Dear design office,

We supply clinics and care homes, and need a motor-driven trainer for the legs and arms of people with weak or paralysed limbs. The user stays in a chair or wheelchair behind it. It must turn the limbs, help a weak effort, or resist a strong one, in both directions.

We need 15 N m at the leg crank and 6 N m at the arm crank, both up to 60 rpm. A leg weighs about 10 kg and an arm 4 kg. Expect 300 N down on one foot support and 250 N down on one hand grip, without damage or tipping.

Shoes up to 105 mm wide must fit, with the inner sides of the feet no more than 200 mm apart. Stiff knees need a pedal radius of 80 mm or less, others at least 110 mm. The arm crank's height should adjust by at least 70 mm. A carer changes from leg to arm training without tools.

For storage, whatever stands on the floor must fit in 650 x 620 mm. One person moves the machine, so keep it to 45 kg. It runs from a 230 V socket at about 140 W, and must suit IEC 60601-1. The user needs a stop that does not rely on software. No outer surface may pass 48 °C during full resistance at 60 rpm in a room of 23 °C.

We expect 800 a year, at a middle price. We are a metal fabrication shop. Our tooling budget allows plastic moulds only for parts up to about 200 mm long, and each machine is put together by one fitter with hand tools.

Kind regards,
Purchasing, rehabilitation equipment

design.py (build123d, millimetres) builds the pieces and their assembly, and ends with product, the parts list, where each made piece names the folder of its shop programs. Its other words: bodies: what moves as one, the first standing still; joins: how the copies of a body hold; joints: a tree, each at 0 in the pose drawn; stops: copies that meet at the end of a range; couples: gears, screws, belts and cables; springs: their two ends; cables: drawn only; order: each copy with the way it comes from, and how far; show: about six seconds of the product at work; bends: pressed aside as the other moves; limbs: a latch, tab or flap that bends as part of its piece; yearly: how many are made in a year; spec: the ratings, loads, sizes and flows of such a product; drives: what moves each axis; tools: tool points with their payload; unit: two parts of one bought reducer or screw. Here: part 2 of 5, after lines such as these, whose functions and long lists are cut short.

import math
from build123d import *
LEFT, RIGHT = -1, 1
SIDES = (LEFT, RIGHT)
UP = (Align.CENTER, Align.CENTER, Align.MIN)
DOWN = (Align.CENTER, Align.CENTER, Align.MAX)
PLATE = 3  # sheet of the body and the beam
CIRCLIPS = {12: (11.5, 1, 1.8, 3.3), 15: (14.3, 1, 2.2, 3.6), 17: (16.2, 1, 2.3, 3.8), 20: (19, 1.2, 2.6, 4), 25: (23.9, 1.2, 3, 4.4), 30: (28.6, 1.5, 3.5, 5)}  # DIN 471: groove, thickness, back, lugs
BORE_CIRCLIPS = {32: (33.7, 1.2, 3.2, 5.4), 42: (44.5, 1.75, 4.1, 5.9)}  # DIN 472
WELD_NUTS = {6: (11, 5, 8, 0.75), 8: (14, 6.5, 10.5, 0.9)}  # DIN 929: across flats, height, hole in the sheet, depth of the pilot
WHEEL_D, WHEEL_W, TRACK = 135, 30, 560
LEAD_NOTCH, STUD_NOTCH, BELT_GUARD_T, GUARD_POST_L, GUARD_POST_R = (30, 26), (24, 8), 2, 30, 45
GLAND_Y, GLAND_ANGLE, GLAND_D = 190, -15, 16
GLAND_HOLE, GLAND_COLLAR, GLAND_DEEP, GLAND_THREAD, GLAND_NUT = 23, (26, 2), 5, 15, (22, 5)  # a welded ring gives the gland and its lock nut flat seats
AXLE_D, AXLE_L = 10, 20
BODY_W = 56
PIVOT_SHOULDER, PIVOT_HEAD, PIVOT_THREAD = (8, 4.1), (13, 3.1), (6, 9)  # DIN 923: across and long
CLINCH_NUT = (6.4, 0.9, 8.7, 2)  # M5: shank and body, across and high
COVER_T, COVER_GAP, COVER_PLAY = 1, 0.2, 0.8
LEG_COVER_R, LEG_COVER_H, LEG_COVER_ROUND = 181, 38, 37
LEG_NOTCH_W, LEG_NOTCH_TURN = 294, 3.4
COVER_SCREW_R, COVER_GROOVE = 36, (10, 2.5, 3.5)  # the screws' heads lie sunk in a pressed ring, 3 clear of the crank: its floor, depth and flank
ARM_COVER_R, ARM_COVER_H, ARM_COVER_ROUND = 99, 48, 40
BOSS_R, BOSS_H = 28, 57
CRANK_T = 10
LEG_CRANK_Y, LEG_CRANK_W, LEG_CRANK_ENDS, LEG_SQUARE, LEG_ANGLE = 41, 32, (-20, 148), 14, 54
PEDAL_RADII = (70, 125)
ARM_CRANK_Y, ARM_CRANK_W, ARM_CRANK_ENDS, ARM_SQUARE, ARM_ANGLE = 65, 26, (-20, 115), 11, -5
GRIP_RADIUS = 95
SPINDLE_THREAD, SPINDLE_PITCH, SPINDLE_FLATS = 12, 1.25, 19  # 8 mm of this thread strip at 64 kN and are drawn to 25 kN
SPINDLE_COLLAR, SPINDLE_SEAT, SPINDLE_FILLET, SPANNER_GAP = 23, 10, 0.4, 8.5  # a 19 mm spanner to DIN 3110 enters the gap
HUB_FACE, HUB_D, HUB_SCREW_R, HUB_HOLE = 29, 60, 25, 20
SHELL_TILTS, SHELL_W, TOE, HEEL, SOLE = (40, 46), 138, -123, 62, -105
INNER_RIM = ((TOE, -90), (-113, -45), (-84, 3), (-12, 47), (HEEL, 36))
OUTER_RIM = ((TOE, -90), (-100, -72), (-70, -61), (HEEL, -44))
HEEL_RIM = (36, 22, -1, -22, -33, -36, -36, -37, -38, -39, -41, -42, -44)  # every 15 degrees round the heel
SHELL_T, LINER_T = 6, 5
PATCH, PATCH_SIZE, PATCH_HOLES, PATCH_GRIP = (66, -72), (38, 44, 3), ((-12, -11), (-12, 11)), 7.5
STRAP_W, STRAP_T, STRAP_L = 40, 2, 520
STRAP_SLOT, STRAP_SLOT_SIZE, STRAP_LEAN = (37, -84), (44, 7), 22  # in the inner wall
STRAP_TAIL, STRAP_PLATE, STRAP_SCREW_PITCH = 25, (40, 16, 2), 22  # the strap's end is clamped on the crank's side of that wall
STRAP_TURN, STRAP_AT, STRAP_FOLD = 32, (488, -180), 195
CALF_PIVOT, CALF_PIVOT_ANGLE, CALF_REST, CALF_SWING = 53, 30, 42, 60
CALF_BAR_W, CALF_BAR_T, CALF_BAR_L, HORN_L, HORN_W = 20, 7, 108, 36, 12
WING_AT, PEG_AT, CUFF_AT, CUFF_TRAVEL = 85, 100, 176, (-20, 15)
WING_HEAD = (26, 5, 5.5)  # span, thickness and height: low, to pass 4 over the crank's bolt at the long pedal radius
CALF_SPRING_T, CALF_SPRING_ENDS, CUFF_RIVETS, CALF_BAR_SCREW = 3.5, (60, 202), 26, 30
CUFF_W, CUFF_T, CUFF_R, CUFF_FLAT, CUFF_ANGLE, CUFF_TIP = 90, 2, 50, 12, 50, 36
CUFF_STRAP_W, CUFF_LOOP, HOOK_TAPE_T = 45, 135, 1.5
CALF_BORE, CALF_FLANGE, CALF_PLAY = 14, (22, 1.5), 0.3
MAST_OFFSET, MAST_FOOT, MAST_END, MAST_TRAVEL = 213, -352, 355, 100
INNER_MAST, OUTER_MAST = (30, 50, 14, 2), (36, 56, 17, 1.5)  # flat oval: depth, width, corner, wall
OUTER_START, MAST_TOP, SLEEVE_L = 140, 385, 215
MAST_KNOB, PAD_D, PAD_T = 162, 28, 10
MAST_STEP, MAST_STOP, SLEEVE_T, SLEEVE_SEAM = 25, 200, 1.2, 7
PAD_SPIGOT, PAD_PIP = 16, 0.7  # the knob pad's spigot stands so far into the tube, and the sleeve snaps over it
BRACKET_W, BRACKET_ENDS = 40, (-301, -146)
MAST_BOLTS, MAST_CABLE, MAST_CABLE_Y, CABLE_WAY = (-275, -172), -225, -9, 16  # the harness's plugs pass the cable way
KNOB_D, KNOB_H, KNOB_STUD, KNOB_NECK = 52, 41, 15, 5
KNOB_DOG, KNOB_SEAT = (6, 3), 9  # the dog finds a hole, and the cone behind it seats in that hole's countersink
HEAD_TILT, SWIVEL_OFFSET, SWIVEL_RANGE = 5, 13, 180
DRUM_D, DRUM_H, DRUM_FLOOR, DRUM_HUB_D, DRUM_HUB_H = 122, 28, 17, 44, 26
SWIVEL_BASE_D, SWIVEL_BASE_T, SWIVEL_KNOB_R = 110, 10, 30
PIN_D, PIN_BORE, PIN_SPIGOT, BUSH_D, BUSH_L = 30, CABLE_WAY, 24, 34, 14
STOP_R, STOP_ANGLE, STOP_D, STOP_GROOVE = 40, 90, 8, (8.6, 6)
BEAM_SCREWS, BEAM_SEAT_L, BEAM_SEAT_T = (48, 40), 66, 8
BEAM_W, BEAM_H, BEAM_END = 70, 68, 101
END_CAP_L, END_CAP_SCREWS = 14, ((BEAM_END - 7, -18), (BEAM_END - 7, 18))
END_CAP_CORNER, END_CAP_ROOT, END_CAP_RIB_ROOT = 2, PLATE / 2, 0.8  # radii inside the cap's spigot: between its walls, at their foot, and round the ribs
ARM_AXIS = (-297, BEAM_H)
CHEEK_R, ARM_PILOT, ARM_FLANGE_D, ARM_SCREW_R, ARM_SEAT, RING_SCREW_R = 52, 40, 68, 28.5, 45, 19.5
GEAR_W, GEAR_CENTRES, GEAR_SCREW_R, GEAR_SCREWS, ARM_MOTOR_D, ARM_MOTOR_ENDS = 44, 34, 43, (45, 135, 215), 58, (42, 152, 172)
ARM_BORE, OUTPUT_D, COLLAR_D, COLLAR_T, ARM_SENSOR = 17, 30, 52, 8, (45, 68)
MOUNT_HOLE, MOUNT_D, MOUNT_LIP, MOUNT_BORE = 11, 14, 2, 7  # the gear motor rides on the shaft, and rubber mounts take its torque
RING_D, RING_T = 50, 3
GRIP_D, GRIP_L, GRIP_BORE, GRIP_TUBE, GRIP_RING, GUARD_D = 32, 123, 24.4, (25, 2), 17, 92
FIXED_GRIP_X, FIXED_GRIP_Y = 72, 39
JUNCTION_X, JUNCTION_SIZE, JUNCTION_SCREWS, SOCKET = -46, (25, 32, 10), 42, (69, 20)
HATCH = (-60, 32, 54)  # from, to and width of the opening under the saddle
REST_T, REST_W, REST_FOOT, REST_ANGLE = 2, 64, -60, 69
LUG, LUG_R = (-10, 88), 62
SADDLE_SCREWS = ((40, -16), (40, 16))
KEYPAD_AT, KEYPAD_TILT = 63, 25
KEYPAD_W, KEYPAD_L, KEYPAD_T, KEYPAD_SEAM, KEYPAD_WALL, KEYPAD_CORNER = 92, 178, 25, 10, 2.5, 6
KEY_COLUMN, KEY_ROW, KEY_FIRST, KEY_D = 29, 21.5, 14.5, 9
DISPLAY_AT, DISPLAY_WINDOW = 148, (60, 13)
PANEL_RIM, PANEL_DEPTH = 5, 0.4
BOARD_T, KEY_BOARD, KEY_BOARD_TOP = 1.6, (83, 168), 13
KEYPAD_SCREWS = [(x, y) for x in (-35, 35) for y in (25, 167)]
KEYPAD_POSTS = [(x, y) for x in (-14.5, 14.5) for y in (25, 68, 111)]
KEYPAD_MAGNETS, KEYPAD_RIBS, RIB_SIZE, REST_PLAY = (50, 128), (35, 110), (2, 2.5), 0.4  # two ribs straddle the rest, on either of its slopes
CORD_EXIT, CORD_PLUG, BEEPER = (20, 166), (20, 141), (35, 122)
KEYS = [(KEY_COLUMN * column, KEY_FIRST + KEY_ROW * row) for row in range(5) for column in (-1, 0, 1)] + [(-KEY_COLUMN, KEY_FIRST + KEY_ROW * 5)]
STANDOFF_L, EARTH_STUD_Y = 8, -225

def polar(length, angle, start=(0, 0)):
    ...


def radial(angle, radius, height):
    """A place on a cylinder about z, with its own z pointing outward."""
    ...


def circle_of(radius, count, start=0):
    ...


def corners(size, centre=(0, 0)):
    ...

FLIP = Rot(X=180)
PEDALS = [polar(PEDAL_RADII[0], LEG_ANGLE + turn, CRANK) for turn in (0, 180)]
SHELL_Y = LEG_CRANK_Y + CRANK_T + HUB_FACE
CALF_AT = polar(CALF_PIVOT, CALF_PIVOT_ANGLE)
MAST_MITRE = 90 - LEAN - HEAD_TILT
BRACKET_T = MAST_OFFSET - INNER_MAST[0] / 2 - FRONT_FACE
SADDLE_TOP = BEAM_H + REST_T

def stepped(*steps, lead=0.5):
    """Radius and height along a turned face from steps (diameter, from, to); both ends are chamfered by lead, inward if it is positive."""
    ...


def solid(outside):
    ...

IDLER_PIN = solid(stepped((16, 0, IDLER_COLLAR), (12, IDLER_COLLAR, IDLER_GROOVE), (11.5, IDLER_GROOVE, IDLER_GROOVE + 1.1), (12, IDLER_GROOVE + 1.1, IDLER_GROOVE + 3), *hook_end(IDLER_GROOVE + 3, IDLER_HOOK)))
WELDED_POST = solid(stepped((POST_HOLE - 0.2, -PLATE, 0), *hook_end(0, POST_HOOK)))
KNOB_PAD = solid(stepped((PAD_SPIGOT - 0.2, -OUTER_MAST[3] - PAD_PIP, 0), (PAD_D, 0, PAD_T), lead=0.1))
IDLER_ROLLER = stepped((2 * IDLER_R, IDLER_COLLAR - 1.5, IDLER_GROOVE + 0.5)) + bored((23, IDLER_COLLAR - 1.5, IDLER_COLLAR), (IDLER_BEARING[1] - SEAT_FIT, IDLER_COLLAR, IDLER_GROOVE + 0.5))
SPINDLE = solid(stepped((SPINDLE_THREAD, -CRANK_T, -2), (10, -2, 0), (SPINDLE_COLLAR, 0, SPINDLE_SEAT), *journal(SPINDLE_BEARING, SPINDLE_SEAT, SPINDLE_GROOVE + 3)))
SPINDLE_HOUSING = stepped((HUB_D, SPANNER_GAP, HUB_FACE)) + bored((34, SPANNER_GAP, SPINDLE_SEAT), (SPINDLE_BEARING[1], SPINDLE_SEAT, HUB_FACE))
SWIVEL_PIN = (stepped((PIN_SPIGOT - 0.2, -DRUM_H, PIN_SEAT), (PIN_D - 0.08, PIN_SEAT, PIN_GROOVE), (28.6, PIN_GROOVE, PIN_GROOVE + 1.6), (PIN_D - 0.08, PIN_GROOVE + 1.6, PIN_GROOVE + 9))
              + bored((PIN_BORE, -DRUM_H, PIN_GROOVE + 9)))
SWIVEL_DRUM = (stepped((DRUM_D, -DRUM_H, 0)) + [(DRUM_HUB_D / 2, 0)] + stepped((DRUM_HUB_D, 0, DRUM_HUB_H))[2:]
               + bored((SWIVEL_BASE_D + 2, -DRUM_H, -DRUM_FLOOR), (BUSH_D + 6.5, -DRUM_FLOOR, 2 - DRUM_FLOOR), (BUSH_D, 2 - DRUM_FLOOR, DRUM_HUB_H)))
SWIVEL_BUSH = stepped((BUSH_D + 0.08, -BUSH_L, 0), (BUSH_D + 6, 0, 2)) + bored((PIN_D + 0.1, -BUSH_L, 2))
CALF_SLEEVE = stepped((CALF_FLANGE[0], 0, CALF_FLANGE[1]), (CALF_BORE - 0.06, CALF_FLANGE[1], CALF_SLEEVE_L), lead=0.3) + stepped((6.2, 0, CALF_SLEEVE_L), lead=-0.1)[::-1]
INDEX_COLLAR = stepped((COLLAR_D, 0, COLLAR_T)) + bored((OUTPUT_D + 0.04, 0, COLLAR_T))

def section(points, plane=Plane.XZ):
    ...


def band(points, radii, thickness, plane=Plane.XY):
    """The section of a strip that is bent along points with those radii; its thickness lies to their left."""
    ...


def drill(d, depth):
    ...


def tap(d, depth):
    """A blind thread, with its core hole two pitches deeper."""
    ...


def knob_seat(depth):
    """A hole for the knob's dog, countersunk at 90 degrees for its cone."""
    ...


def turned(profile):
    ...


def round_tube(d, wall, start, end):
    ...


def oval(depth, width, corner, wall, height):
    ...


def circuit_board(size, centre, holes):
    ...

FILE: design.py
def make_spring_post():  # welded into the left side plate, under the cover
    return turned(WELDED_POST)


def make_idler_pin():
    with BuildPart() as pin:
        revolve(section(IDLER_PIN), Axis.Z)
        with Locations(FLIP):
            tap(5, 12)
    return pin.part


def make_idler_roller():
    return turned(IDLER_ROLLER)


def make_index_collar():
    with BuildPart() as collar:
        revolve(section(INDEX_COLLAR), Axis.Z)
        with Locations(radial(0, COLLAR_D / 2, COLLAR_T / 2)):
            drill(4.1, 3)
        with Locations(radial(180, COLLAR_D / 2, COLLAR_T / 2)):
            drill(4, COLLAR_D / 2)
    return collar.part


def crank(width, ends, square, radii):
    with BuildPart() as bar:
        with BuildSketch():
            with Locations((sum(ends) / 2, 0)):
                RectangleRounded(ends[1] - ends[0], width, 3)
            Rectangle(square, square, mode=Mode.SUBTRACT)
        extrude(amount=CRANK_T)
        with Locations(*[(r, 0, CRANK_T) for r in radii]):
            drill(SPINDLE_THREAD, CRANK_T)
    return bar.part


def make_leg_crank():
    return crank(LEG_CRANK_W, LEG_CRANK_ENDS, LEG_SQUARE, PEDAL_RADII)


def make_arm_crank():
    return crank(ARM_CRANK_W, ARM_CRANK_ENDS, ARM_SQUARE, [GRIP_RADIUS])


def make_spindle():
    with BuildPart() as spindle:
        revolve(section(SPINDLE), Axis.Z)
        fillet(spindle.edges().filter_by_position(Axis.Z, SPINDLE_SEAT, SPINDLE_SEAT).filter_by(GeomType.CIRCLE).sort_by(SortBy.RADIUS)[0], SPINDLE_FILLET)
        with Locations(*[(side * (SPINDLE_FLATS / 2 + 2), 0) for side in SIDES]):
            Box(4, SPINDLE_FLATS, SPANNER_GAP, align=UP, mode=Mode.SUBTRACT)
    return spindle.part


HUB_SCREWS = circle_of(HUB_SCREW_R, 4)


def make_spindle_housing():
    with BuildPart() as housing:
        revolve(section(SPINDLE_HOUSING), Axis.Z)
        with Locations(*[(*at, HUB_FACE) for at in HUB_SCREWS]):
            tap(4, 10)
    return housing.part


# Covers
def leg_cover_section():
    floor, deep, flank = COVER_GROOVE
    groove = [(COVER_SCREW_R + side * (floor / 2 + out), LEG_COVER_H - down) for side, out, down in ((1, flank, 0), (1, 0, deep), (-1, 0, deep), (-1, flank, 0))]
    return band([(LEG_COVER_R, COVER_GAP), (LEG_COVER_R, LEG_COVER_H), *groove, (0, LEG_COVER_H)], [LEG_COVER_ROUND, 3, 2, 2, 3], COVER_T, Plane.XZ)


def arm_cover_section():
    points = [(ARM_COVER_R, COVER_GAP), (ARM_COVER_R, ARM_COVER_H), (BOSS_R + 2, ARM_COVER_H), (BOSS_R - 1, BOSS_H), (0, BOSS_H)]
    return band(points, [ARM_COVER_ROUND, 5, 4], COVER_T, Plane.XZ)


LEG_COVER_HOLES = [(24, [(0, 0)]), (4.5, circle_of(COVER_SCREW_R, 3))]
ARM_COVER_HOLES = [(19, [(0, 0)]), (3.4, circle_of(RING_SCREW_R, 3))]


def cover(wall, rim, height, round_, notch, holes, top):
    """notch: the middle, width and half thickness of the body that passes through the rim toward +x."""
    middle, width, half = notch
    with BuildPart() as shell:
        revolve(wall, Axis.Z)
        with BuildSketch():
            with Locations((0, middle)):
                Rectangle(rim + 1, width, align=(Align.MIN, Align.CENTER))
            Circle(rim - round_ + math.sqrt((round_ - COVER_T) ** 2 - (half + COVER_PLAY - height + round_) ** 2), mode=Mode.SUBTRACT)
        extrude(amount=height, mode=Mode.SUBTRACT)
        for d, places in holes:
            with Locations(*[(*at, top) for at in places]):
                drill(d, COVER_T + COVER_GROOVE[1])
    return shell.part


def make_leg_cover():
    return cover(leg_cover_section(), LEG_COVER_R, LEG_COVER_H, LEG_COVER_ROUND, (0, LEG_NOTCH_W, BODY_W / 2), LEG_COVER_HOLES, LEG_COVER_H)


def arm_cover(side):
    return cover(arm_cover_section(), ARM_COVER_R, ARM_COVER_H, ARM_COVER_ROUND, (side * BEAM_H / 2, BEAM_H + 2 * COVER_PLAY, BEAM_W / 2), ARM_COVER_HOLES, BOSS_H)


def make_left_arm_cover():
    return arm_cover(LEFT)


def make_right_arm_cover():
    return arm_cover(RIGHT)


def make_cover_ring():
    with BuildPart() as ring:
        Cylinder(RING_D / 2, RING_T, align=UP)
        with Locations((0, 0, RING_T)):
            drill(ARM_COVER_HOLES[0][0], RING_T)
        with Locations(*[(*at, RING_T) for at in circle_of(RING_SCREW_R, 3)]):
            drill(3.4, RING_T)
    return ring.part


# Foot shells: x toward the heel, y from the face that bears on the spindle housing, z up from the spindle's axis
def heel_wall(side, inset, thickness, bottom, holes):
    """A wall of the shell's outline, set in by inset: tall beside the crank, falling round the heel, low outside."""
    radius, heel = SHELL_W / 2 - inset, Pos(HEEL, -SHELL_W / 2)
    with BuildPart() as wall:
        with BuildSketch(heel * Plane.XY.offset(bottom)):
            Circle(radius)
            Circle(radius - thickness, mode=Mode.SUBTRACT)
            split(bisect_by=Plane.YZ)
        extrude(amount=max(HEEL_RIM) - bottom + 5)
        step = 180 / (len(HEEL_RIM) - 1)
        above = [heel * Rot(Z=90 - k * step) * section([(radius - 8, z), (radius + 3, z), (radius + 3, 60), (radius - 8, 60)]) for k, z in enumerate(HEEL_RIM)]
        loft(above, mode=Mode.SUBTRACT)
        for rim, y in ((INNER_RIM, inset), (OUTER_RIM, SHELL_W - inset - thickness)):
            with BuildSketch(Plane.XZ.offset(y)):
                with BuildLine():
                    Polyline(rim[-1], (HEEL, bottom), (TOE, bottom), rim[0])
                    ThreePointArc(*rim[:3])
                    ThreePointArc(*rim[2:]) if rim is INNER_RIM else Line(*rim[2:])
                make_face()
                for d, at in holes[rim is OUTER_RIM]:
                    with Locations(at):
                        Circle(d / 2, mode=Mode.SUBTRACT)
                if rim is INNER_RIM:
                    with Locations(STRAP_SLOT):
                        RectangleRounded(*STRAP_SLOT_SIZE, 1.5, rotation=STRAP_LEAN, mode=Mode.SUBTRACT)
            extrude(amount=thickness, dir=(0, -1, 0))
        if side == RIGHT:
            mirror(about=Plane.XZ, mode=Mode.REPLACE)
    return wall.part


STRAP_PLATE_AT = polar(STRAP_TAIL - STRAP_PLATE[1] / 2, 90 + STRAP_LEAN, STRAP_SLOT)
STRAP_SCREWS = [(side * STRAP_SCREW_PITCH / 2, 0) for side in SIDES]
WALL_HOLES = ([(4.5, at) for at in HUB_SCREWS] + [(HUB_HOLE, (0, 0)), (6.6, CALF_AT)] + [(5, polar(x, STRAP_LEAN, STRAP_PLATE_AT)) for x, _ in STRAP_SCREWS],
              [(4.2, (PATCH[0] + x, PATCH[1] + z)) for x, z in PATCH_HOLES])
LINER_HOLES = ([(15, CALF_AT)], [])


def make_left_shell_wall():
    return heel_wall(LEFT, 0, SHELL_T, SOLE, WALL_HOLES)


def make_right_shell_wall():
    return heel_wall(RIGHT, 0, SHELL_T, SOLE, WALL_HOLES)


def make_left_wall_liner():
    return heel_wall(LEFT, SHELL_T, LINER_T, SOLE + SHELL_T, LINER_HOLES)


def make_right_wall_liner():
    return heel_wall(RIGHT, SHELL_T, LINER_T, SOLE + SHELL_T, LINER_HOLES)


def footprint(inset, thickness):
    with BuildPart() as sole:
        with BuildSketch():
            with Locations((HEEL, 0)):
                Circle(SHELL_W / 2 - inset)
                Rectangle(HEEL - TOE, SHELL_W - 2 * inset, align=(Align.MAX, Align.CENTER))
        extrude(amount=thickness)
    return sole.part


def make_sole():
    return footprint(SHELL_T, SHELL_T)


def make_sole_liner():
    return footprint(SHELL_T + LINER_T, LINER_T)


def make_hook_patch():
    """Hook tape, which holds the free end of the foot strap."""
    with BuildPart() as patch:
        with BuildSketch():
            RectangleRounded(*PATCH_SIZE[:2], 5)
            with Locations(*PATCH_HOLES):
                Circle(2.1, mode=Mode.SUBTRACT)
        extrude(amount=PATCH_SIZE[2])
    return patch.part


def make_strap_plate():
    with BuildPart() as plate:
        with BuildSketch():
            RectangleRounded(*STRAP_PLATE[:2], 3)
            with Locations(*STRAP_SCREWS):
                Circle(2.75, mode=Mode.SUBTRACT)
        extrude(amount=STRAP_PLATE[2])
    return plate.part


# A fold: the run before it, its angle, its radius in the middle of the webbing, and how far its line is turned from square.
OPEN_STRAP = Pos(*STRAP_AT) * Rot(Z=-STRAP_TURN)
SHELLS = [Pos(x, side * SHELL_Y, z) * Rot(Y=tilt) for side, (x, z), tilt in zip(SIDES, PEDALS, SHELL_TILTS)]
TIGHT_FOLD = 1.5 * STRAP_T
INTO_SLOT = (STRAP_TAIL - TIGHT_FOLD, 90, TIGHT_FOLD, 0)
OPEN_FOLDS = [INTO_SLOT, (27, 41, 15, -41), (13, 150, 15, -53), (51, 80, 15, 22), (95, -22, 60, 0), (49, 24, 60, 0), (66, -32, 30, 0)]
INSTEP, INSTEP_R, INSTEP_SKEW = 92, 42, 5
INSTEP_W = (SHELL_W + PATCH_SIZE[2] - SHELL_T - LINER_T - 2 * INSTEP_R) / math.cos(math.radians(INSTEP_SKEW))
CLOSED_FOLDS = [INTO_SLOT, (SHELL_T + LINER_T + STRAP_T - 2 * TIGHT_FOLD, 90, TIGHT_FOLD, 0), (INSTEP, -90, INSTEP_R, INSTEP_SKEW), (INSTEP_W, -90, INSTEP_R, INSTEP_SKEW), (118, 180, TIGHT_FOLD, 0)]


def strap_root(side):
    """The clamped end: x runs along the strap, z toward the foot."""
    (x, z), (dx, dz) = polar(STRAP_TAIL, 90 + STRAP_LEAN, STRAP_SLOT), polar(-1, 90 + STRAP_LEAN)
    return Location(Plane((x, -side * STRAP_T / 2, z), x_dir=(dx, 0, dz), z_dir=(0, side, 0)))


def fold_length(angle, radius, skew):
    return radius * abs(math.radians(angle)) / math.cos(math.radians(skew))


def through_fold(angle, radius, skew):
    centre, drift = math.copysign(radius, angle), fold_length(angle, radius, skew) * math.sin(math.radians(skew))
    return Rot(Z=skew) * Pos(0, -drift, centre) * Rot(Y=-angle) * Pos(Z=-centre) * Rot(Z=-skew)


def foot_strap(root, folds):
    rest = STRAP_L - sum(run + fold_length(*fold) for run, *fold in folds)
    place, lead = root, 0
    with BuildPart() as strap:
        for run, angle, radius, skew in [*folds, (rest, 0, 0, 0)]:
            half, slant = STRAP_W / 2, STRAP_W / 2 * math.tan(math.radians(skew))
            extrude(section([(lead, -half), (run + slant, -half), (run - slant, half), (-lead, half)], Plane(place)), amount=STRAP_T / 2, both=True)
            place, lead, wide = place * Pos(X=run), slant, math.hypot(half, slant)
            if angle:
                across = section([(-wide, -STRAP_T / 2), (wide, -STRAP_T / 2), (wide, STRAP_T / 2), (-wide, STRAP_T / 2)], Plane.YZ.rotated((0, 0, skew)))
                loft([place * through_fold(angle * k / 8, radius, skew) * across for k in range(9)])
                place *= through_fold(angle, radius, skew)
        with Locations(*[root * Pos(STRAP_PLATE[1] / 2, y, STRAP_T / 2) for y, _ in STRAP_SCREWS]):
            drill(5.5, STRAP_T)
    return strap.part


OPEN_ROOT, CLOSED_ROOT = OPEN_STRAP.inverse() * SHELLS[0] * strap_root(LEFT), strap_root(RIGHT)


def make_open_foot_strap():
    """x is the way it faces, z is up from the floor."""
    return foot_strap(OPEN_ROOT, OPEN_FOLDS)


def make_closed_foot_strap():  # it runs over the instep onto the hook patch, and what is left over is folded back on it
    return foot_strap(CLOSED_ROOT, CLOSED_FOLDS)


# Calf guides: x along the bar from its pivot
HORN_TOUCH = math.degrees(math.acos((CALF_PIVOT**2 + HORN_L**2 - ((HUB_D + HORN_W) / 2) ** 2) / (2 * CALF_PIVOT * HORN_L)))


def make_calf_bar():
    housing = CALF_PIVOT_ANGLE + 180 - CALF_REST
    with BuildPart() as bar:
        with BuildSketch():
            Circle(14)
            with Locations((CALF_BAR_L / 2, 0)):
                RectangleRounded(CALF_BAR_L, CALF_BAR_W, 3)
            for angle in (housing + HORN_TOUCH, housing - HORN_TOUCH - CALF_SWING):  # two horns stop on the spindle housing
                SlotCenterPoint(polar(HORN_L / 2, angle), polar(HORN_L, angle), HORN_W)
        extrude(amount=CALF_BAR_T)
        for d, x in ((CALF_BORE, 0), (4, CALF_BAR_SCREW), (4, WING_AT), (4, PEG_AT)):
            with Locations((x, 0, CALF_BAR_T)):
                drill(d, CALF_BAR_T)
    return bar.part


def make_calf_sleeve():
    return turned(CALF_SLEEVE)


def make_cuff_bar():
    first, last = WING_AT - CUFF_TRAVEL[1], PEG_AT - CUFF_TRAVEL[0]
    with BuildPart() as spring:
        with BuildSketch():
            with Locations((sum(CALF_SPRING_ENDS) / 2, 0)):
                RectangleRounded(CALF_SPRING_ENDS[1] - CALF_SPRING_ENDS[0], CALF_BAR_W, 3)
            with Locations(((first + last) / 2, 0)):
                SlotCenterToCenter(last - first - 0.4, 4.4, mode=Mode.SUBTRACT)
            with Locations(*[(CUFF_AT + side * CUFF_RIVETS / 2, 0) for side in SIDES]):
                Circle(2.1, mode=Mode.SUBTRACT)
        extrude(amount=CALF_SPRING_T)
    return spring.part


def cuff_line(inset):
    """Corner and tip of one wing of the cuff, inset from its back."""
    half = math.tan(math.radians(CUFF_ANGLE / 2))
    corner = (CUFF_FLAT + (CUFF_R - inset) * half, inset)
    return corner, polar((CUFF_R - inset) * half + CUFF_TIP, CUFF_ANGLE, corner)


def cuff_layer(inset, thickness, hole):
    corner, tip = cuff_line(inset)
    with BuildPart() as layer:
        extrude(band([(-tip[0], tip[1]), (-corner[0], corner[1]), corner, tip], [CUFF_R - inset] * 2, thickness, Plane.YZ), amount=CUFF_W / 2, both=True)
        fillet([edge for edge in layer.edges() if abs(edge.length - thickness) < 1e-4], CUFF_TIP - 2)
        if hole:
            with Locations(*[(side * CUFF_RIVETS / 2, 0, inset + thickness) for side in SIDES]):
                drill(hole, thickness)
    return layer.part


def make_cuff():
    return cuff_layer(0, CUFF_T, 4.2)


def make_cuff_pad():
    return cuff_layer(CUFF_T, LINER_T, 0)


def hook_line():
    """Over the hook tape, from the lower wing to the middle of the cuff's back."""
    corner, tip = cuff_line(-HOOK_TAPE_T)
    return [(-y, z) for y, z in (polar(-CUFF_TIP / 2, CUFF_ANGLE, tip), corner, (CUFF_FLAT - 0.5, -HOOK_TAPE_T))]


def make_cuff_hook_tape():
    with BuildPart() as tape:
        extrude(band(hook_line(), [CUFF_R + HOOK_TAPE_T], HOOK_TAPE_T, Plane.YZ), amount=CUFF_STRAP_W / 2, both=True)
    return tape.part


def make_cuff_strap():
    """One end is riveted between the cuff and its bar; the free end goes round the calf and onto the hook tape."""
    corner, tip = cuff_line(0)
    over, hooked = polar(14, CUFF_ANGLE, tip), hook_line()
    line = [(1.5 - CUFF_FLAT, 0), corner, over, (-CUFF_LOOP, over[1] + 8), (-CUFF_LOOP, hooked[0][1] - 10), *hooked]
    with BuildPart() as strap:
        extrude(band(line, [CUFF_R, 4, 12, 12, 6, CUFF_R + HOOK_TAPE_T], -STRAP_T, Plane.YZ), amount=CUFF_STRAP_W / 2, both=True)
        with Locations(*[(side * CUFF_RIVETS / 2, 0) for side in SIDES]):
            drill(4.2, STRAP_T)
    return strap.part


# Mast: z along it, x toward its underside
def make_mast_bracket():
    with BuildPart() as bracket:
        with BuildSketch(Plane.XY.offset(BRACKET_ENDS[0])):
            RectangleRounded(BRACKET_T, BRACKET_W, 3)
        extrude(amount=BRACKET_ENDS[1] - BRACKET_ENDS[0])
        with Locations(*[radial(0, BRACKET_T / 2, along) for along in MAST_BOLTS]):
            drill(9, BRACKET_T)
        with Locations(Pos(Y=MAST_CABLE_Y) * radial(0, BRACKET_T / 2, MAST_CABLE)):
            drill(CABLE_WAY, BRACKET_T)
    return bracket.part


MAST_SEATS = [MAST_KNOB + up for up in range(0, MAST_TRAVEL + 1, MAST_STEP)]
STOP_SLOT, CABLE_SLOT = (MAST_STOP + MAST_TRAVEL / 2, MAST_TRAVEL - 0.6, 6.6), (MAST_CABLE - 4, 8, CABLE_WAY)  # middle, length between centres and width


def make_lower_mast():
    half = INNER_MAST[0] / 2
    with BuildPart() as mast:
        extrude(oval(*INNER_MAST, MAST_FOOT), amount=MAST_END - MAST_FOOT)
        for angle, d in ((0, 9), (180, 16)):  # the bolts, and the ways to their heads
            with Locations(*[radial(angle, half, along) for along in MAST_BOLTS]):
                drill(d, 5)
        with Locations(*[radial(0, half, along) for along in MAST_SEATS]):
            knob_seat(5)
        for face, (along, length, width), depth in ((radial(90, INNER_MAST[1] / 2, 0), STOP_SLOT, 5), (Pos(Y=MAST_CABLE_Y) * radial(0, half, 0), CABLE_SLOT, 7)):
            with BuildSketch(Plane(Pos(Z=along) * face)):
                SlotCenterToCenter(length, width)
            extrude(amount=-depth, mode=Mode.SUBTRACT)
    return mast.part


def make_upper_mast():
    with BuildPart() as mast:
        extrude(oval(*OUTER_MAST, OUTER_START), amount=MAST_TOP - OUTER_START + OUTER_MAST[0])
        split(bisect_by=Plane(Pos(Z=MAST_TOP) * Rot(Y=-MAST_MITRE)), keep=Keep.BOTTOM)
        with Locations(radial(0, OUTER_MAST[0] / 2, MAST_KNOB)):
            drill(PAD_SPIGOT, 5)
        with Locations(radial(90, OUTER_MAST[1] / 2, MAST_STOP)):  # for the stop screw's nut
            drill(WELD_NUTS[6][2], 5)
    return mast.part


SLEEVE = (OUTER_MAST[0] - 2 * OUTER_MAST[3], OUTER_MAST[1] - 2 * OUTER_MAST[3], OUTER_MAST[2] - OUTER_MAST[3], SLEEVE_T)
SLEEVE_STOP = radial(90, SLEEVE[1] / 2, MAST_STOP)


def make_mast_sleeve(drilled=True):
    """A strip with an open seam, which follows the upper tube's bore as it comes. It is picked from gauges of 0.8 to 1.8 to leave each pair of tubes 0.1 to 0.7 of play.
    Squeezed, it slides in until it snaps over the knob pad's spigot; the stop screw then pins it through a second hole."""
    with BuildPart() as sleeve:
        extrude(oval(*SLEEVE, OUTER_START), amount=SLEEVE_L)
        with Locations((0, -SLEEVE[1] / 2, OUTER_START)):
            Box(SLEEVE_SEAM, 10, SLEEVE_L, align=UP, mode=Mode.SUBTRACT)
        with Locations(radial(0, SLEEVE[0] / 2, MAST_KNOB)):
            drill(PAD_SPIGOT + 0.2, 5)
        if drilled:
            with Locations(SLEEVE_STOP):
                drill(STOP_SLOT[2], 5)
    return sleeve.part


def make_knob_pad():
    with BuildPart() as pad:
        revolve(section(KNOB_PAD), Axis.Z)
        Hole(5)
    return pad.part


# Head
def make_swivel_base():
    with BuildPart() as base:
        Cylinder(SWIVEL_BASE_D / 2, SWIVEL_BASE_T, align=UP)
        for d, at in ((PIN_SPIGOT, (0, 0)), (10, (SWIVEL_KNOB_R, 0)), (STOP_D, polar(STOP_R, STOP_ANGLE))):
            with Locations((*at, SWIVEL_BASE_T)):
                drill(d, SWIVEL_BASE_T)
    return base.part


def make_swivel_pin():
    return turned(SWIVEL_PIN)


STOP_SHORT = math.degrees((STOP_GROOVE[0] - STOP_D) / 2 / STOP_R)
STOP_ARC = (STOP_ANGLE - SWIVEL_RANGE + STOP_SHORT, SWIVEL_RANGE - 2 * STOP_SHORT)


def make_swivel_drum():
    with BuildPart() as drum:
        revolve(section(SWIVEL_DRUM), Axis.Z)
        with BuildSketch(Plane.XY.offset(-DRUM_FLOOR)):
            SlotArc(Edge.make_circle(STOP_R, start_angle=STOP_ARC[0], end_angle=sum(STOP_ARC)), STOP_GROOVE[0])
        extrude(amount=STOP_GROOVE[1], mode=Mode.SUBTRACT)
        with Locations(*[Pos(*at, -DRUM_FLOOR) * FLIP for at in circle_of(SWIVEL_KNOB_R, 2)]):
            knob_seat(KNOB_DOG[1] + 3)
        with Locations(*corners(BEAM_SCREWS)):
            tap(5, 11)
        with Locations(*JUNCTION_HOLES):  # room for the tips of the junction's screws
            drill(4.5, 2)
    return drum.part


def make_swivel_bush():
    return turned(SWIVEL_BUSH)


def make_thrust_ring():
    return round_tube(SWIVEL_BASE_D + 1, 11, 0, DRUM_H - DRUM_FLOOR - SWIVEL_BASE_T)


BEAM_FRONT, BEAM_TOP_START = ARM_AXIS[0] - CHEEK_R, ARM_AXIS[0] + CHEEK_R + 4
GEAR_MOUNTS = [polar(GEAR_SCREW_R, angle, ARM_AXIS) for angle in GEAR_SCREWS]
JUNCTION_HOLES = [(JUNCTION_X, side * JUNCTION_SCREWS / 2) for side in SIDES]


def make_beam_side():
    with BuildPart() as side:
        with BuildSketch():
            with Locations((BEAM_FRONT, 0)):
                Rectangle(BEAM_END - BEAM_FRONT, BEAM_H, align=(Align.MIN, Align.MIN))
            with Locations(ARM_AXIS):
                Circle(CHEEK_R)
        extrude(amount=PLATE)
        for d, places in ((ARM_PILOT, [ARM_AXIS]), (3, [polar(ARM_SCREW_R, 90 * k, ARM_AXIS) for k in range(4)]), (MOUNT_HOLE, GEAR_MOUNTS),
                          (3.4, [polar(*ARM_SENSOR, ARM_AXIS)]), (GRIP_TUBE[0] + 0.2, [(FIXED_GRIP_X, BEAM_H / 2)])):
            with Locations(*[(*at, PLATE) for at in places]):
                drill(d, PLATE)
    return side.part


def make_beam_floor():
    with BuildPart() as floor:
        with Locations((BEAM_FRONT, 0)):
            Box(BEAM_END - BEAM_FRONT, BEAM_W - 2 * PLATE, PLATE, align=(Align.MIN, Align.CENTER, Align.MIN))
        for d, places in ((DRUM_HUB_D + 0.4, [(0, 0)]), (5.5, corners(BEAM_SCREWS)), (3, JUNCTION_HOLES), (3.4, END_CAP_SCREWS), (12, [SOCKET])):
            with Locations(*[(*at, PLATE) for at in places]):
                drill(d, PLATE)
    return floor.part


def make_beam_seat():
    with BuildPart() as seat:
        Box(BEAM_SEAT_L, BEAM_W - 2 * PLATE, BEAM_SEAT_T, align=UP)
        for d, places in ((DRUM_HUB_D + 1, [(0, 0)]), (5.5, corners(BEAM_SCREWS))):
            with Locations(*[(*at, BEAM_SEAT_T) for at in places]):
                drill(d, BEAM_SEAT_T)
    return seat.part


def make_beam_top():
    with BuildPart() as top:
        with Locations((BEAM_TOP_START, 0)):
            Box(BEAM_END - BEAM_TOP_START, BEAM_W - 2 * PLATE, PLATE, align=(Align.MIN, Align.CENTER, Align.MAX))
        with BuildSketch():  # the way to the junction, the swivel's circlip and the drum's screws
            with Locations(((HATCH[0] + HATCH[1]) / 2, 0)):
                RectangleRounded(HATCH[1] - HATCH[0], HATCH[2], 5)
        extrude(amount=-PLATE, mode=Mode.SUBTRACT)
        with Locations(*SADDLE_SCREWS):
            drill(3, PLATE)
    return top.part

def make_beam_cap(drilled=True):
    """x points down, z out of the beam."""
    with BuildPart() as cap:
        for inset, corner, amount, mode in ((0, 2, PLATE, Mode.ADD), (PLATE + 0.1, END_CAP_CORNER + PLATE, -END_CAP_L, Mode.ADD), (2 * PLATE + 0.1, END_CAP_CORNER, -END_CAP_L, Mode.SUBTRACT)):
            with BuildSketch():
                RectangleRounded(BEAM_H - 2 * inset, BEAM_W - 2 * inset, corner)
            extrude(amount=amount, taper=-0.6 if mode == Mode.SUBTRACT else 0.6, mode=mode)
        fillet(cap.faces().filter_by(Plane.XY).filter_by_position(Axis.Z, -0.1, 0.1).sort_by(SortBy.AREA)[-1].edges(), END_CAP_ROOT)
        fillet(cap.edges().group_by(Axis.Z)[-1], 1.5)
        with BuildSketch():  # ribs for the screws
            with Locations(*[(BEAM_H / 2 - 2 * PLATE - 1.5, y) for _, y in END_CAP_SCREWS]):
                RectangleRounded(6, 6, 1)
        extrude(amount=-END_CAP_L, taper=0.6)
        fillet([edge for edge in cap.edges(Select.NEW) if edge.bounding_box().size.Z > END_CAP_L / 2], END_CAP_RIB_ROOT)
        if drilled:
            with Locations(*[Pos(Y=y) * radial(0, BEAM_H / 2 - PLATE, x - BEAM_END) for x, y in END_CAP_SCREWS]):
                drill(2.2, 3 * PLATE)
    return cap.part


GRIP_TUBE_L = GRIP_L - 5


def make_grip_bar():
    return round_tube(*GRIP_TUBE, -FIXED_GRIP_Y - GRIP_TUBE_L, FIXED_GRIP_Y + GRIP_TUBE_L)


def make_grip_tube():
    return round_tube(*GRIP_TUBE, 0, GRIP_TUBE_L + 2)


def make_guard_disc():
    with BuildPart() as disc:
        Cylinder(GUARD_D / 2, PLATE, align=UP)
        with Locations(*[(*at, PLATE) for at in HUB_SCREWS]):
            drill(4.5, PLATE)
        with Locations((0, 0, PLATE)):  # room for the spindle's end
            drill(HUB_HOLE, PLATE)
    return disc.part


def make_saddle():
    side, low = BEAM_W / 2 + 2 * REST_T, LUG[1] - LUG_R - 1
    half = math.sqrt(LUG_R**2 - (LUG[1] - SADDLE_TOP + 2 * REST_T) ** 2)
    with BuildPart() as saddle:
        extrude(band([(side, low), (side, SADDLE_TOP), (-side, SADDLE_TOP), (-side, low)], [2 * REST_T] * 2, REST_T, Plane.YZ.offset(LUG[0])), amount=half, both=True)
        with BuildSketch(Plane.XZ):
            with Locations(LUG):
                Circle(LUG_R)
        extrude(amount=side, both=True, mode=Mode.INTERSECT)
        with Locations((LUG[0], 0, BEAM_H)):  # a tongue carries the lower end of the rest
            Box(KEYPAD_AT - 1.5 - LUG[0], REST_W, REST_T, align=(Align.MIN, Align.CENTER, Align.MIN))
        with Locations(*[(*at, SADDLE_TOP) for at in SADDLE_SCREWS]):
            drill(3.4, REST_T)
    return saddle.part


KEYPAD_ON_HEAD = Location(Plane((KEYPAD_AT, 0, BEAM_H), x_dir=(0, 1, 0), z_dir=(math.cos(math.radians(KEYPAD_TILT)), 0, math.sin(math.radians(KEYPAD_TILT)))))


def make_keypad_rest():
    """Both slopes are seats: the keypad stands on its lower edge, between its ribs, held by its magnets. For arm training it is lifted over to the slope that then faces the user."""
    lean = math.radians(KEYPAD_TILT)
    foot, low = (REST_FOOT, SADDLE_TOP + REST_T * math.cos(math.radians(REST_ANGLE))), polar(REST_T * (1 + math.sin(lean)) / math.cos(lean), 90 + KEYPAD_TILT, (KEYPAD_AT, BEAM_H))
    rise = (Vector(low) - Vector(foot)).dot(Vector(polar(1, KEYPAD_TILT))) / math.cos(math.radians(REST_ANGLE - KEYPAD_TILT))
    with BuildPart() as rest:
        extrude(band([low, polar(rise, REST_ANGLE, foot), foot], [2 * REST_T], REST_T, Plane.XZ), amount=REST_W / 2, both=True)
        with BuildSketch(Plane(KEYPAD_ON_HEAD)):  # ways to the saddle's screws
            with Locations(*[(y, (KEYPAD_AT - x) / math.sin(lean) - 2) for x, y in SADDLE_SCREWS]):
                SlotOverall(36, 11, rotation=90)
        extrude(amount=-REST_T, mode=Mode.SUBTRACT)
    return rest.part


# Keypad: x across, y up its face from the lower edge, z from its back
def keypad_block(inset, to, edge):
    """The keypad's outline, set in by inset, from the seam to a height, with draft and a rounded edge."""
    with BuildPart() as block:
        with BuildSketch(Plane.XY.offset(KEYPAD_SEAM)):
            with Locations((0, KEYPAD_L / 2)):
                RectangleRounded(KEYPAD_W - 2 * inset, KEYPAD_L - 2 * inset, KEYPAD_CORNER - inset)
        extrude(amount=to - KEYPAD_SEAM, taper=1)
        fillet(block.edges().group_by(Axis.Z)[-1 if to > KEYPAD_SEAM else 0], edge)
    return block.part


def taper(d, start, end, mode=Mode.ADD):
    """A boss or a cored hole that is d across at its end, with a degree of draft."""
    with Locations(Pos(Z=start) * (FLIP if end < start else Pos())):
        Cone(d / 2 + abs(end - start) * math.tan(math.radians(1)), d / 2, abs(end - start), align=UP, mode=mode)


def boss_roots(shell, height, places):
    return [edge for edge in shell.edges().filter_by(GeomType.CIRCLE) if any((edge.arc_center - Vector(*at, height)).length < 0.01 for at in places)]


def make_keypad_front():
    inside = KEYPAD_T - KEYPAD_WALL
    with BuildPart() as shell:
        add(keypad_block(0, KEYPAD_T, 3))
        add(keypad_block(KEYPAD_WALL, inside, 1), mode=Mode.SUBTRACT)
        with Locations(*KEYPAD_SCREWS):
            taper(5.8, inside, KEY_BOARD_TOP)
        fillet(boss_roots(shell, inside, KEYPAD_SCREWS), 0.6)
        with Locations(*KEYPAD_SCREWS):
            taper(2.2, KEY_BOARD_TOP, inside + 0.5, Mode.SUBTRACT)
        with BuildSketch(Plane.XY.offset(KEYPAD_T)):  # the sunken panel
            with Locations((0, KEYPAD_L / 2)):
                RectangleRounded(KEYPAD_W - 2 * PANEL_RIM, KEYPAD_L - 2 * PANEL_RIM, 2)
        extrude(amount=-PANEL_DEPTH, mode=Mode.SUBTRACT)
        with Locations(*[(*at, KEYPAD_T) for at in KEYS]):
            drill(KEY_D + 0.8, KEYPAD_WALL)
        with BuildSketch(Plane.XY.offset(KEYPAD_T)):
            with Locations((0, DISPLAY_AT)):
                RectangleRounded(*DISPLAY_WINDOW, 1)
        extrude(amount=-KEYPAD_WALL, mode=Mode.SUBTRACT)
    return shell.part


SOUND_HOLES = [polar(4, angle, BEEPER) for angle in range(0, 360, 60)]


def make_keypad_back():
    seat = KEY_BOARD_TOP - BOARD_T
    with BuildPart() as shell:
        add(keypad_block(0, 0, 3))
        add(keypad_block(KEYPAD_WALL, KEYPAD_WALL, 1), mode=Mode.SUBTRACT)
        magnets = [(0, y) for y in KEYPAD_MAGNETS]
        for d, places, top in ((9.6, KEYPAD_SCREWS, seat), (2.4, KEYPAD_POSTS, seat), (19, magnets, 2 * KEYPAD_WALL)):
            with Locations(*places):
                taper(d, KEYPAD_WALL, top)
            fillet(boss_roots(shell, KEYPAD_WALL, places), 0.6)
        with BuildSketch():
            with Locations(*[(side * (REST_W / 2 + REST_PLAY + RIB_SIZE[0] / 2), sum(KEYPAD_RIBS) / 2) for side in SIDES]):
                SlotOverall(KEYPAD_RIBS[1] - KEYPAD_RIBS[0], RIB_SIZE[0], rotation=90)
        extrude(amount=-RIB_SIZE[1], taper=8)
        with Locations(*KEYPAD_SCREWS):
            taper(6.2, 0, seat - KEYPAD_WALL, Mode.SUBTRACT)
        with Locations(*[Pos(*at) * FLIP for at in magnets]):
            drill(15.2, 3)
        with Locations(*[(*at, seat) for at in KEYPAD_SCREWS]):
            drill(3.2, KEYPAD_WALL)
        with Locations((*CORD_EXIT, KEYPAD_WALL)):
            drill(8, KEYPAD_WALL)
        with Locations(*[(*at, KEYPAD_WALL) for at in SOUND_HOLES]):
            drill(2.5, KEYPAD_WALL)
    return shell.part


def make_key_board():
    return circuit_board(KEY_BOARD, (0, KEYPAD_L / 2), KEYPAD_SCREWS)


# Standard parts
HEADS = {"ISO4762": {3: (5.5, 3), 4: (7, 4), 5: (8.5, 5), 6: (10, 6), 8: (13, 8)}, "ISO7380": {3: (5.7, 1.65), 4: (7.6, 2.2), 5: (9.5, 2.75), 6: (10.5, 3.3), 8: (14, 4.4)}, "TAPPING": {2.9: (5.5, 2.4)}}
HEX_KEYS = {2.9: 2, 3: 2, 4: 2.5, 5: 3, 6: 4, 8: 5}
SCREWS = {"Tube screw": ("ISO7380", 5, 12), "Motor screw": ("ISO4762", 5, 16), "Tray screw": ("ISO4762", 5, 12), "Board screw": ("ISO7380", 3, 6), "Chassis screw": ("ISO7380", 3, 6), "Earth screw": ("ISO7380", 4, 10),
          "Idler screw": ("ISO4762", 6, 16), "Idler pin screw": ("ISO10642", 5, 14), "Leg sensor screw": ("ISO7380", 3, 25), "Arm sensor screw": ("ISO7380", 3, 6), "Leg housing screw": ("ISO10642", 5, 12),
          "Leg cover screw": ("ISO7380", 4, 6), "Leg crank bolt": ("ISO7380", 8, 16), "Arm crank bolt": ("ISO7380", 6, 12), "Hub screw": ("ISO7380", 4, 12), "Calf pivot screw": ("ISO7380", 6, 25),
          "Mast stop screw": ("ISO4762", 6, 12), "Mast bolt": ("ISO4762", 8, 60), "Beam screw": ("ISO4762", 5, 20), "Gear screw": ("ISO4762", 5, 16), "Arm housing screw": ("ISO4762", 3, 10),
          "Ring screw": ("ISO7380", 3, 10), "Junction screw": ("ISO7380", 3, 6), "Saddle screw": ("ISO7380", 3, 5), "Keypad screw": ("TAPPING", 2.9, 13), "Cap screw": ("TAPPING", 2.9, 9.5), "Set screw": ("ISO4026", 5, 6),
          "Collar screw": ("ISO4026", 4, 8), "Guard screw": ("ISO7380", 4, 8), "Resistor screw": ("ISO7380", 4, 8), "Strap screw": ("ISO7380", 5, 8), "Calf bar screw": ("ISO7380", 4, 5),
          "Hatch screw": ("ISO7380", 4, 5), "Thermostat screw": ("ISO7380", 3, 6), "Fan screw": ("ISO4762", 3, 35), "Cooler pilot screw": ("ISO4762", 3, 10), "Cooler screw": ("ISO7380", 3, 16)}
WASHERS = {"M4": (4.3, 9, 0.8), "serrated M4": (4.3, 8, 0.5), "large M5": (5.3, 15, 1.2), "M6": (6.4, 12, 1.6), "M8": (8.4, 16, 1.6), "large M6": (6.4, 18, 1.6), "large M8": (8.4, 24, 2),
           "small M10": (10.5, 18, 1.6), "shim": (28, 40, 1.5)}  # bore, outside, thickness


def hex_socket(size, top, depth):
    with BuildSketch(Plane.XY.offset(top)) as socket:
        RegularPolygon(size / 2, 6, major_radius=False)
    extrude(socket.sketch, amount=-depth, mode=Mode.SUBTRACT)


def make_screw(name):
    standard, d, length = SCREWS[name]
    head, high = HEADS[standard][d] if standard in HEADS else (2.24 * d, 0)
    top = {"ISO4762": [(d / 2, 0), (head / 2, 0), (head / 2, 0.9 * high), (head / 2 - 0.1 * high, high)], "ISO10642": [(d / 2, -0.62 * d), (head / 2, 0)], "ISO4026": [(d / 2, 0)]}
    with BuildPart() as screw:
        with BuildSketch(Plane.XZ):
            with BuildLine():
                shank = [(0, high), (0, -length), (0.4 * d, -length), (d / 2, 0.1 * d - length)]
                if standard in top:
                    Polyline(*shank, *top[standard], close=True)
                else:
                    Polyline((0.22 * head, high), *shank, (d / 2, 0), (head / 2, 0), (head / 2, 0.15 * high))
                    RadiusArc((head / 2, 0.15 * high), (0.22 * head, high), -0.55 * head)
            make_face()
        revolve(axis=Axis.Z)
        hex_socket(HEX_KEYS[d], high, 0.35 * d)
    return screw.part


def make_washer(size):
    bore, outside, thickness = WASHERS[size]
    return round_tube(outside, (outside - bore) / 2, 0, thickness)


def hexagon_nut(d, flats, high):
    with BuildPart() as nut:
        with BuildSketch():
            RegularPolygon(flats / 2, 6, major_radius=False)
            Circle(d / 2, mode=Mode.SUBTRACT)
        extrude(amount=high)
    return nut.part


def make_nut():  # M4
    return hexagon_nut(4, 7, 3.2)


def make_flange_nut():  # M4
    with BuildPart() as nut:
        add(hexagon_nut(4, 7, 4.6))
        revolve(section([(2, 0), (5, 0), (5, 0.8), (3.5, 1.5), (2, 1.5)]), Axis.Z)
    return nut.part


def make_gland_nut():
    return hexagon_nut(GLAND_D, *GLAND_NUT)


def make_clinch_nut():
    shank, deep, body, high = CLINCH_NUT
    return turned([(2.5, -deep), (shank / 2, -deep), (shank / 2, 0), (body / 2, 0), (body / 2, high), (2.5, high)])


def make_weld_nut(d):
    flats, high, hole, pilot = WELD_NUTS[d]
    with BuildPart() as nut:
        with BuildSketch():
            RegularPolygon(flats / 2, 6, major_radius=False)
        extrude(amount=high)
        Cylinder(hole / 2 - 0.1, pilot, align=DOWN)
        Hole(d / 2)
    return nut.part


def make_guard_post():  # male and female M4
    with BuildPart() as post:
        with BuildSketch():
            RegularPolygon(3.5, 6, major_radius=False)
        extrude(amount=GUARD_POST_L)
        Cylinder(2, 6, align=DOWN)
        with Locations((0, 0, GUARD_POST_L)):
            drill(4, 9)
    return post.part


def make_weld_stud():  # M4 x 12, ISO 13918
    return turned([(0, 0), (2.75, 0), (2.75, 1), (1.8, 1), (1.8, 2), (2, 2), (2, 11.6), (1.6, 12), (0, 12)])


def make_lock_nut():
    with BuildPart() as nut:
        with BuildSketch():
            RegularPolygon(5, 6, major_radius=False)
        extrude(amount=5.2)
        with Locations((0, 0, 5.2)):
            Cone(4.7, 4, 1.8, align=UP)
        Hole(3)
    return nut.part


def make_circlip(d):
    groove, thickness, back, lug = CIRCLIPS[d]
    with BuildPart() as ring:
        with BuildSketch():
            with Locations((0, 0.2 * back)):
                Circle(groove / 2 + 0.8 * back)
            Rectangle(3 * lug, groove, align=(Align.CENTER, Align.MAX))
            Circle(groove / 2 + lug, mode=Mode.INTERSECT)
            Circle(groove / 2, mode=Mode.SUBTRACT)
            Rectangle(lug, groove, align=(Align.CENTER, Align.MAX), mode=Mode.SUBTRACT)
        extrude(amount=thickness)
    return ring.part


def make_bore_circlip(d):
    groove, thickness, back, lug = BORE_CIRCLIPS[d]
    with BuildPart() as ring:
        with BuildSketch():
            Circle(groove / 2)
            with Locations((0, -0.2 * back)):
                Circle(groove / 2 - 0.8 * back, mode=Mode.SUBTRACT)
            with Locations(*[polar(groove / 2 - lug / 2 - 0.2, side * 15 - 90) for side in SIDES]):
                Circle(lug / 2)
            Rectangle(3, groove, align=(Align.CENTER, Align.MAX), mode=Mode.SUBTRACT)
        extrude(amount=thickness)
    return ring.part


def raceway(bearing, play):
    middle, land = bearing[2] / 2, bearing[3] / 2 + play
    return [(land, middle + 2 - play), (land - 0.8, middle + 1.2 - play), (land - 0.8, middle - 1.2 + play), (land, middle - 2 + play)]


def make_inner_ring(bearing):
    bore, _, width, shoulder = bearing
    corner = 0.3 if bore < 17 else 0.6
    return turned([(shoulder / 2, 0), *stepped((bore, 0, width), lead=-corner), (shoulder / 2, width), *raceway(bearing, 0)])


def make_outer_ring(bearing):
    """With the row of balls and the seals, which stand back from the faces."""
    _, outside, width, shoulder = bearing
    seal, land = shoulder / 2 + 0.3, outside / 2 - 2.5
    return turned([(seal, 0.3), (land, 0.3), (land, 0), (outside / 2, 0), (outside / 2, width), (land, width), (land, width - 0.3), (seal, width - 0.3), *raceway(bearing, 0.02)])


def make_key(size):
    with BuildPart() as key:
        with BuildSketch():
            SlotOverall(size[2], size[0])
        extrude(amount=size[1])
        chamfer(key.faces().sort_by(Axis.Z)[0].edges() + key.faces().sort_by(Axis.Z)[-1].edges(), 0.3)
    return key.part


def make_dowel(d, length):
    return turned(solid(stepped((d, 0, length), lead=d / 10)))


def make_magnet(d):
    return turned(solid(stepped((d, 0, 3), lead=0.2)))


def make_rivet(grip):
    with BuildPart() as rivet:
        Cylinder(2, grip, align=DOWN)
        for place in (Pos(), Pos(Z=-grip) * FLIP):
            with BuildSketch(Plane(place * Rot(X=90))):
                with BuildLine():
                    Polyline((0, 2.4), (0, 0), (3.5, 0))
                    RadiusArc((3.5, 0), (0, 2.4), -3.8)
                make_face()
            revolve(axis=Axis.Z)
    return rivet.part


def make_standoff():
    return round_tube(4.2, 0.6, 0, STANDOFF_L)


def make_shoulder_screw(length):  # ISO 7379
    with BuildPart() as screw:
        revolve(section(solid(stepped((8, -13, -2.8), (6.2, -2.8, 0), (AXLE_D, 0, length), (16, length, length + 7)))), Axis.Z)
        hex_socket(5, length + 7, 4)
    return screw.part


def make_pivot_screw():  # DIN 923
    (d, long), (head, high) = PIVOT_THREAD, PIVOT_HEAD
    top = PIVOT_SHOULDER[1] + high
    with BuildPart() as screw:
        revolve(section(solid(stepped((d, -long, 0), (PIVOT_SHOULDER[0], 0, PIVOT_SHOULDER[1]), (head, PIVOT_SHOULDER[1], top)))), Axis.Z)
        with Locations((0, 0, top)):
            Box(head, 1.6, high / 2, align=DOWN, mode=Mode.SUBTRACT)
    return screw.part


def make_wing_screw(d):  # DIN 316
    with BuildPart() as screw:
        revolve(section([(0, -2 * d), (0.4 * d, -2 * d), (d / 2, -1.9 * d), (d / 2, 0), (d, 0), (0.875 * d, 1.15 * d), (0, 1.15 * d)]), Axis.Z)
        with BuildSketch(Plane.XZ):
            for side in SIDES:
                SlotCenterPoint((side * 1.25 * d, 1.375 * d), (side * 1.75 * d, 1.875 * d), 1.5 * d)
        extrude(amount=d / 4, both=True)
    return screw.part


def make_low_wing_screw():  # M4 x 10
    span, thick, high = WING_HEAD
    with BuildPart() as screw:
        with BuildSketch():
            SlotOverall(span, thick)
            Circle(4.5)
        extrude(amount=high)
        fillet(screw.edges().group_by(Axis.Z)[-1], 1)
        revolve(section([(0, -10), (1.6, -10), (2, -9.6), (2, 0), (0, 0)]), Axis.Z)
    return screw.part


def make_hole_plug(d, panel):
    r = d / 2
    return turned([(0, 0), (r - 1.2, 0), (r - 1.2, -8), (r - 0.6, -8), (r + 0.35, -3.8), (r - 0.05, -panel), (r - 0.05, 0), (r + 2, 0), (r + 2, 1.2), (r - 2, 1.5), (0, 1.5)])


GLAND_NECK, GLAND_BEND, GLAND_FLUTES = 18, 20, 10


def make_gland():
    """Its elbow leads the cord toward -x."""
    with BuildPart() as gland:
        revolve(section([(3.3, -GLAND_THREAD), (GLAND_D / 2, -GLAND_THREAD), (GLAND_D / 2, 0), (7.6, 0), (7.6, 4.5), (10.6, 4.5), (10.6, GLAND_NECK - 2), (9, GLAND_NECK), (3.3, GLAND_NECK)]), Axis.Z)
        with BuildSketch():
            RegularPolygon(9.5, 6, major_radius=False)
            Circle(3.3, mode=Mode.SUBTRACT)
        extrude(amount=3.5)
        with BuildSketch(Plane.XY.offset(7)):  # the flutes of its nut
            with PolarLocations(11.6, GLAND_FLUTES):
                Circle(2)
        extrude(amount=GLAND_NECK - 7, mode=Mode.SUBTRACT)
        with BuildSketch(Plane.XY.offset(GLAND_NECK)):
            Circle(6)
            Circle(3.3, mode=Mode.SUBTRACT)
        revolve(axis=Axis((-GLAND_BEND, 0, GLAND_NECK), (0, -1, 0)), revolution_arc=90)
    return gland.part


def make_mains_plug():  # CEE 7/7
    with BuildPart() as plug:
        revolve(section([(0, 0), (5, 0), (6.5, 18), (14, 30), (18.5, 42), (18.5, 60), (0, 60)]), Axis.Z)
        with Locations(*[(0, side * 9.5, 60) for side in SIDES]):
            Cylinder(2.4, 19, align=UP)
    return plug.part


def make_tyre():
    with BuildPart() as tyre:
        add(round_tube(WHEEL_D, 11, 0, WHEEL_W))
        fillet([edge for edge in tyre.edges().filter_by(GeomType.CIRCLE) if edge.radius > WHEEL_D / 2 - 1], 6)
    return tyre.part


def make_wheel_centre():
    rim, bore, hub, face = WHEEL_D / 2 - 11, AXLE_D / 2 + 0.1, (0.8, AXLE_L + 0.4), WHEEL_W - 1
    rings = [(rim - inset - step, face - deep) for inset in (3, 9) for step, deep in ((0, 0), (0.5, 2), (2.5, 2), (3, 0))]
    return turned([(bore, hub[0]), (11, hub[0]), (12, 18), (rim - 4, 18), (rim - 3, 1), (rim, 1), (rim, face), *rings, (9, face), (8.5, hub[1]), (bore, hub[1])])


def make_knob():
    """Its origin is where the stud's thread ends; the cone and the dog lie below it."""
    top, dog, cone = KNOB_STUD + KNOB_H, KNOB_DOG[0] / 2, 5 - KNOB_DOG[0] / 2
    with BuildPart() as knob:
        with BuildSketch(Plane.XZ):
            with BuildLine():
                Polyline((0, top), (0, -cone - KNOB_DOG[1]), (dog, -cone - KNOB_DOG[1]), (dog, -cone), (5, 0), (5, KNOB_STUD), (11, KNOB_STUD), (11, KNOB_STUD + KNOB_NECK))
                Spline((11, KNOB_STUD + KNOB_NECK), (KNOB_D / 2, top - 17), (0, top), tangents=[(1, 0.35), (0, 1), (-1, 0)])
            make_face()
        revolve(axis=Axis.Z)
    return knob.part


def make_grip_sleeve():
    with BuildPart() as sleeve:
        Cylinder(GRIP_D / 2, GRIP_L, align=UP)
        fillet(sleeve.edges().group_by(Axis.Z)[-1], 4)
        with Locations((0, 0, GRIP_L)):
            Torus(GRIP_RING / 2, 0.8, mode=Mode.SUBTRACT)
        Cylinder(GRIP_BORE / 2, GRIP_TUBE_L + 2, align=UP, mode=Mode.SUBTRACT)
    return sleeve.part


def make_mast_plug():
    depth, width, corner, wall = INNER_MAST
    with BuildPart() as plug:
        for inset, amount, mode in ((0, 3, Mode.ADD), (wall, -12, Mode.ADD), (wall + 2, -12, Mode.SUBTRACT)):
            with BuildSketch():
                RectangleRounded(depth - 2 * inset, width - 2 * inset, corner - inset)
            extrude(amount=amount, mode=mode)
        fillet(plug.edges().group_by(Axis.Z)[-1], 1.5)
    return plug.part


# Leg drive
TERMINAL_BOX, ENCODER_L = (-47, -26), 20
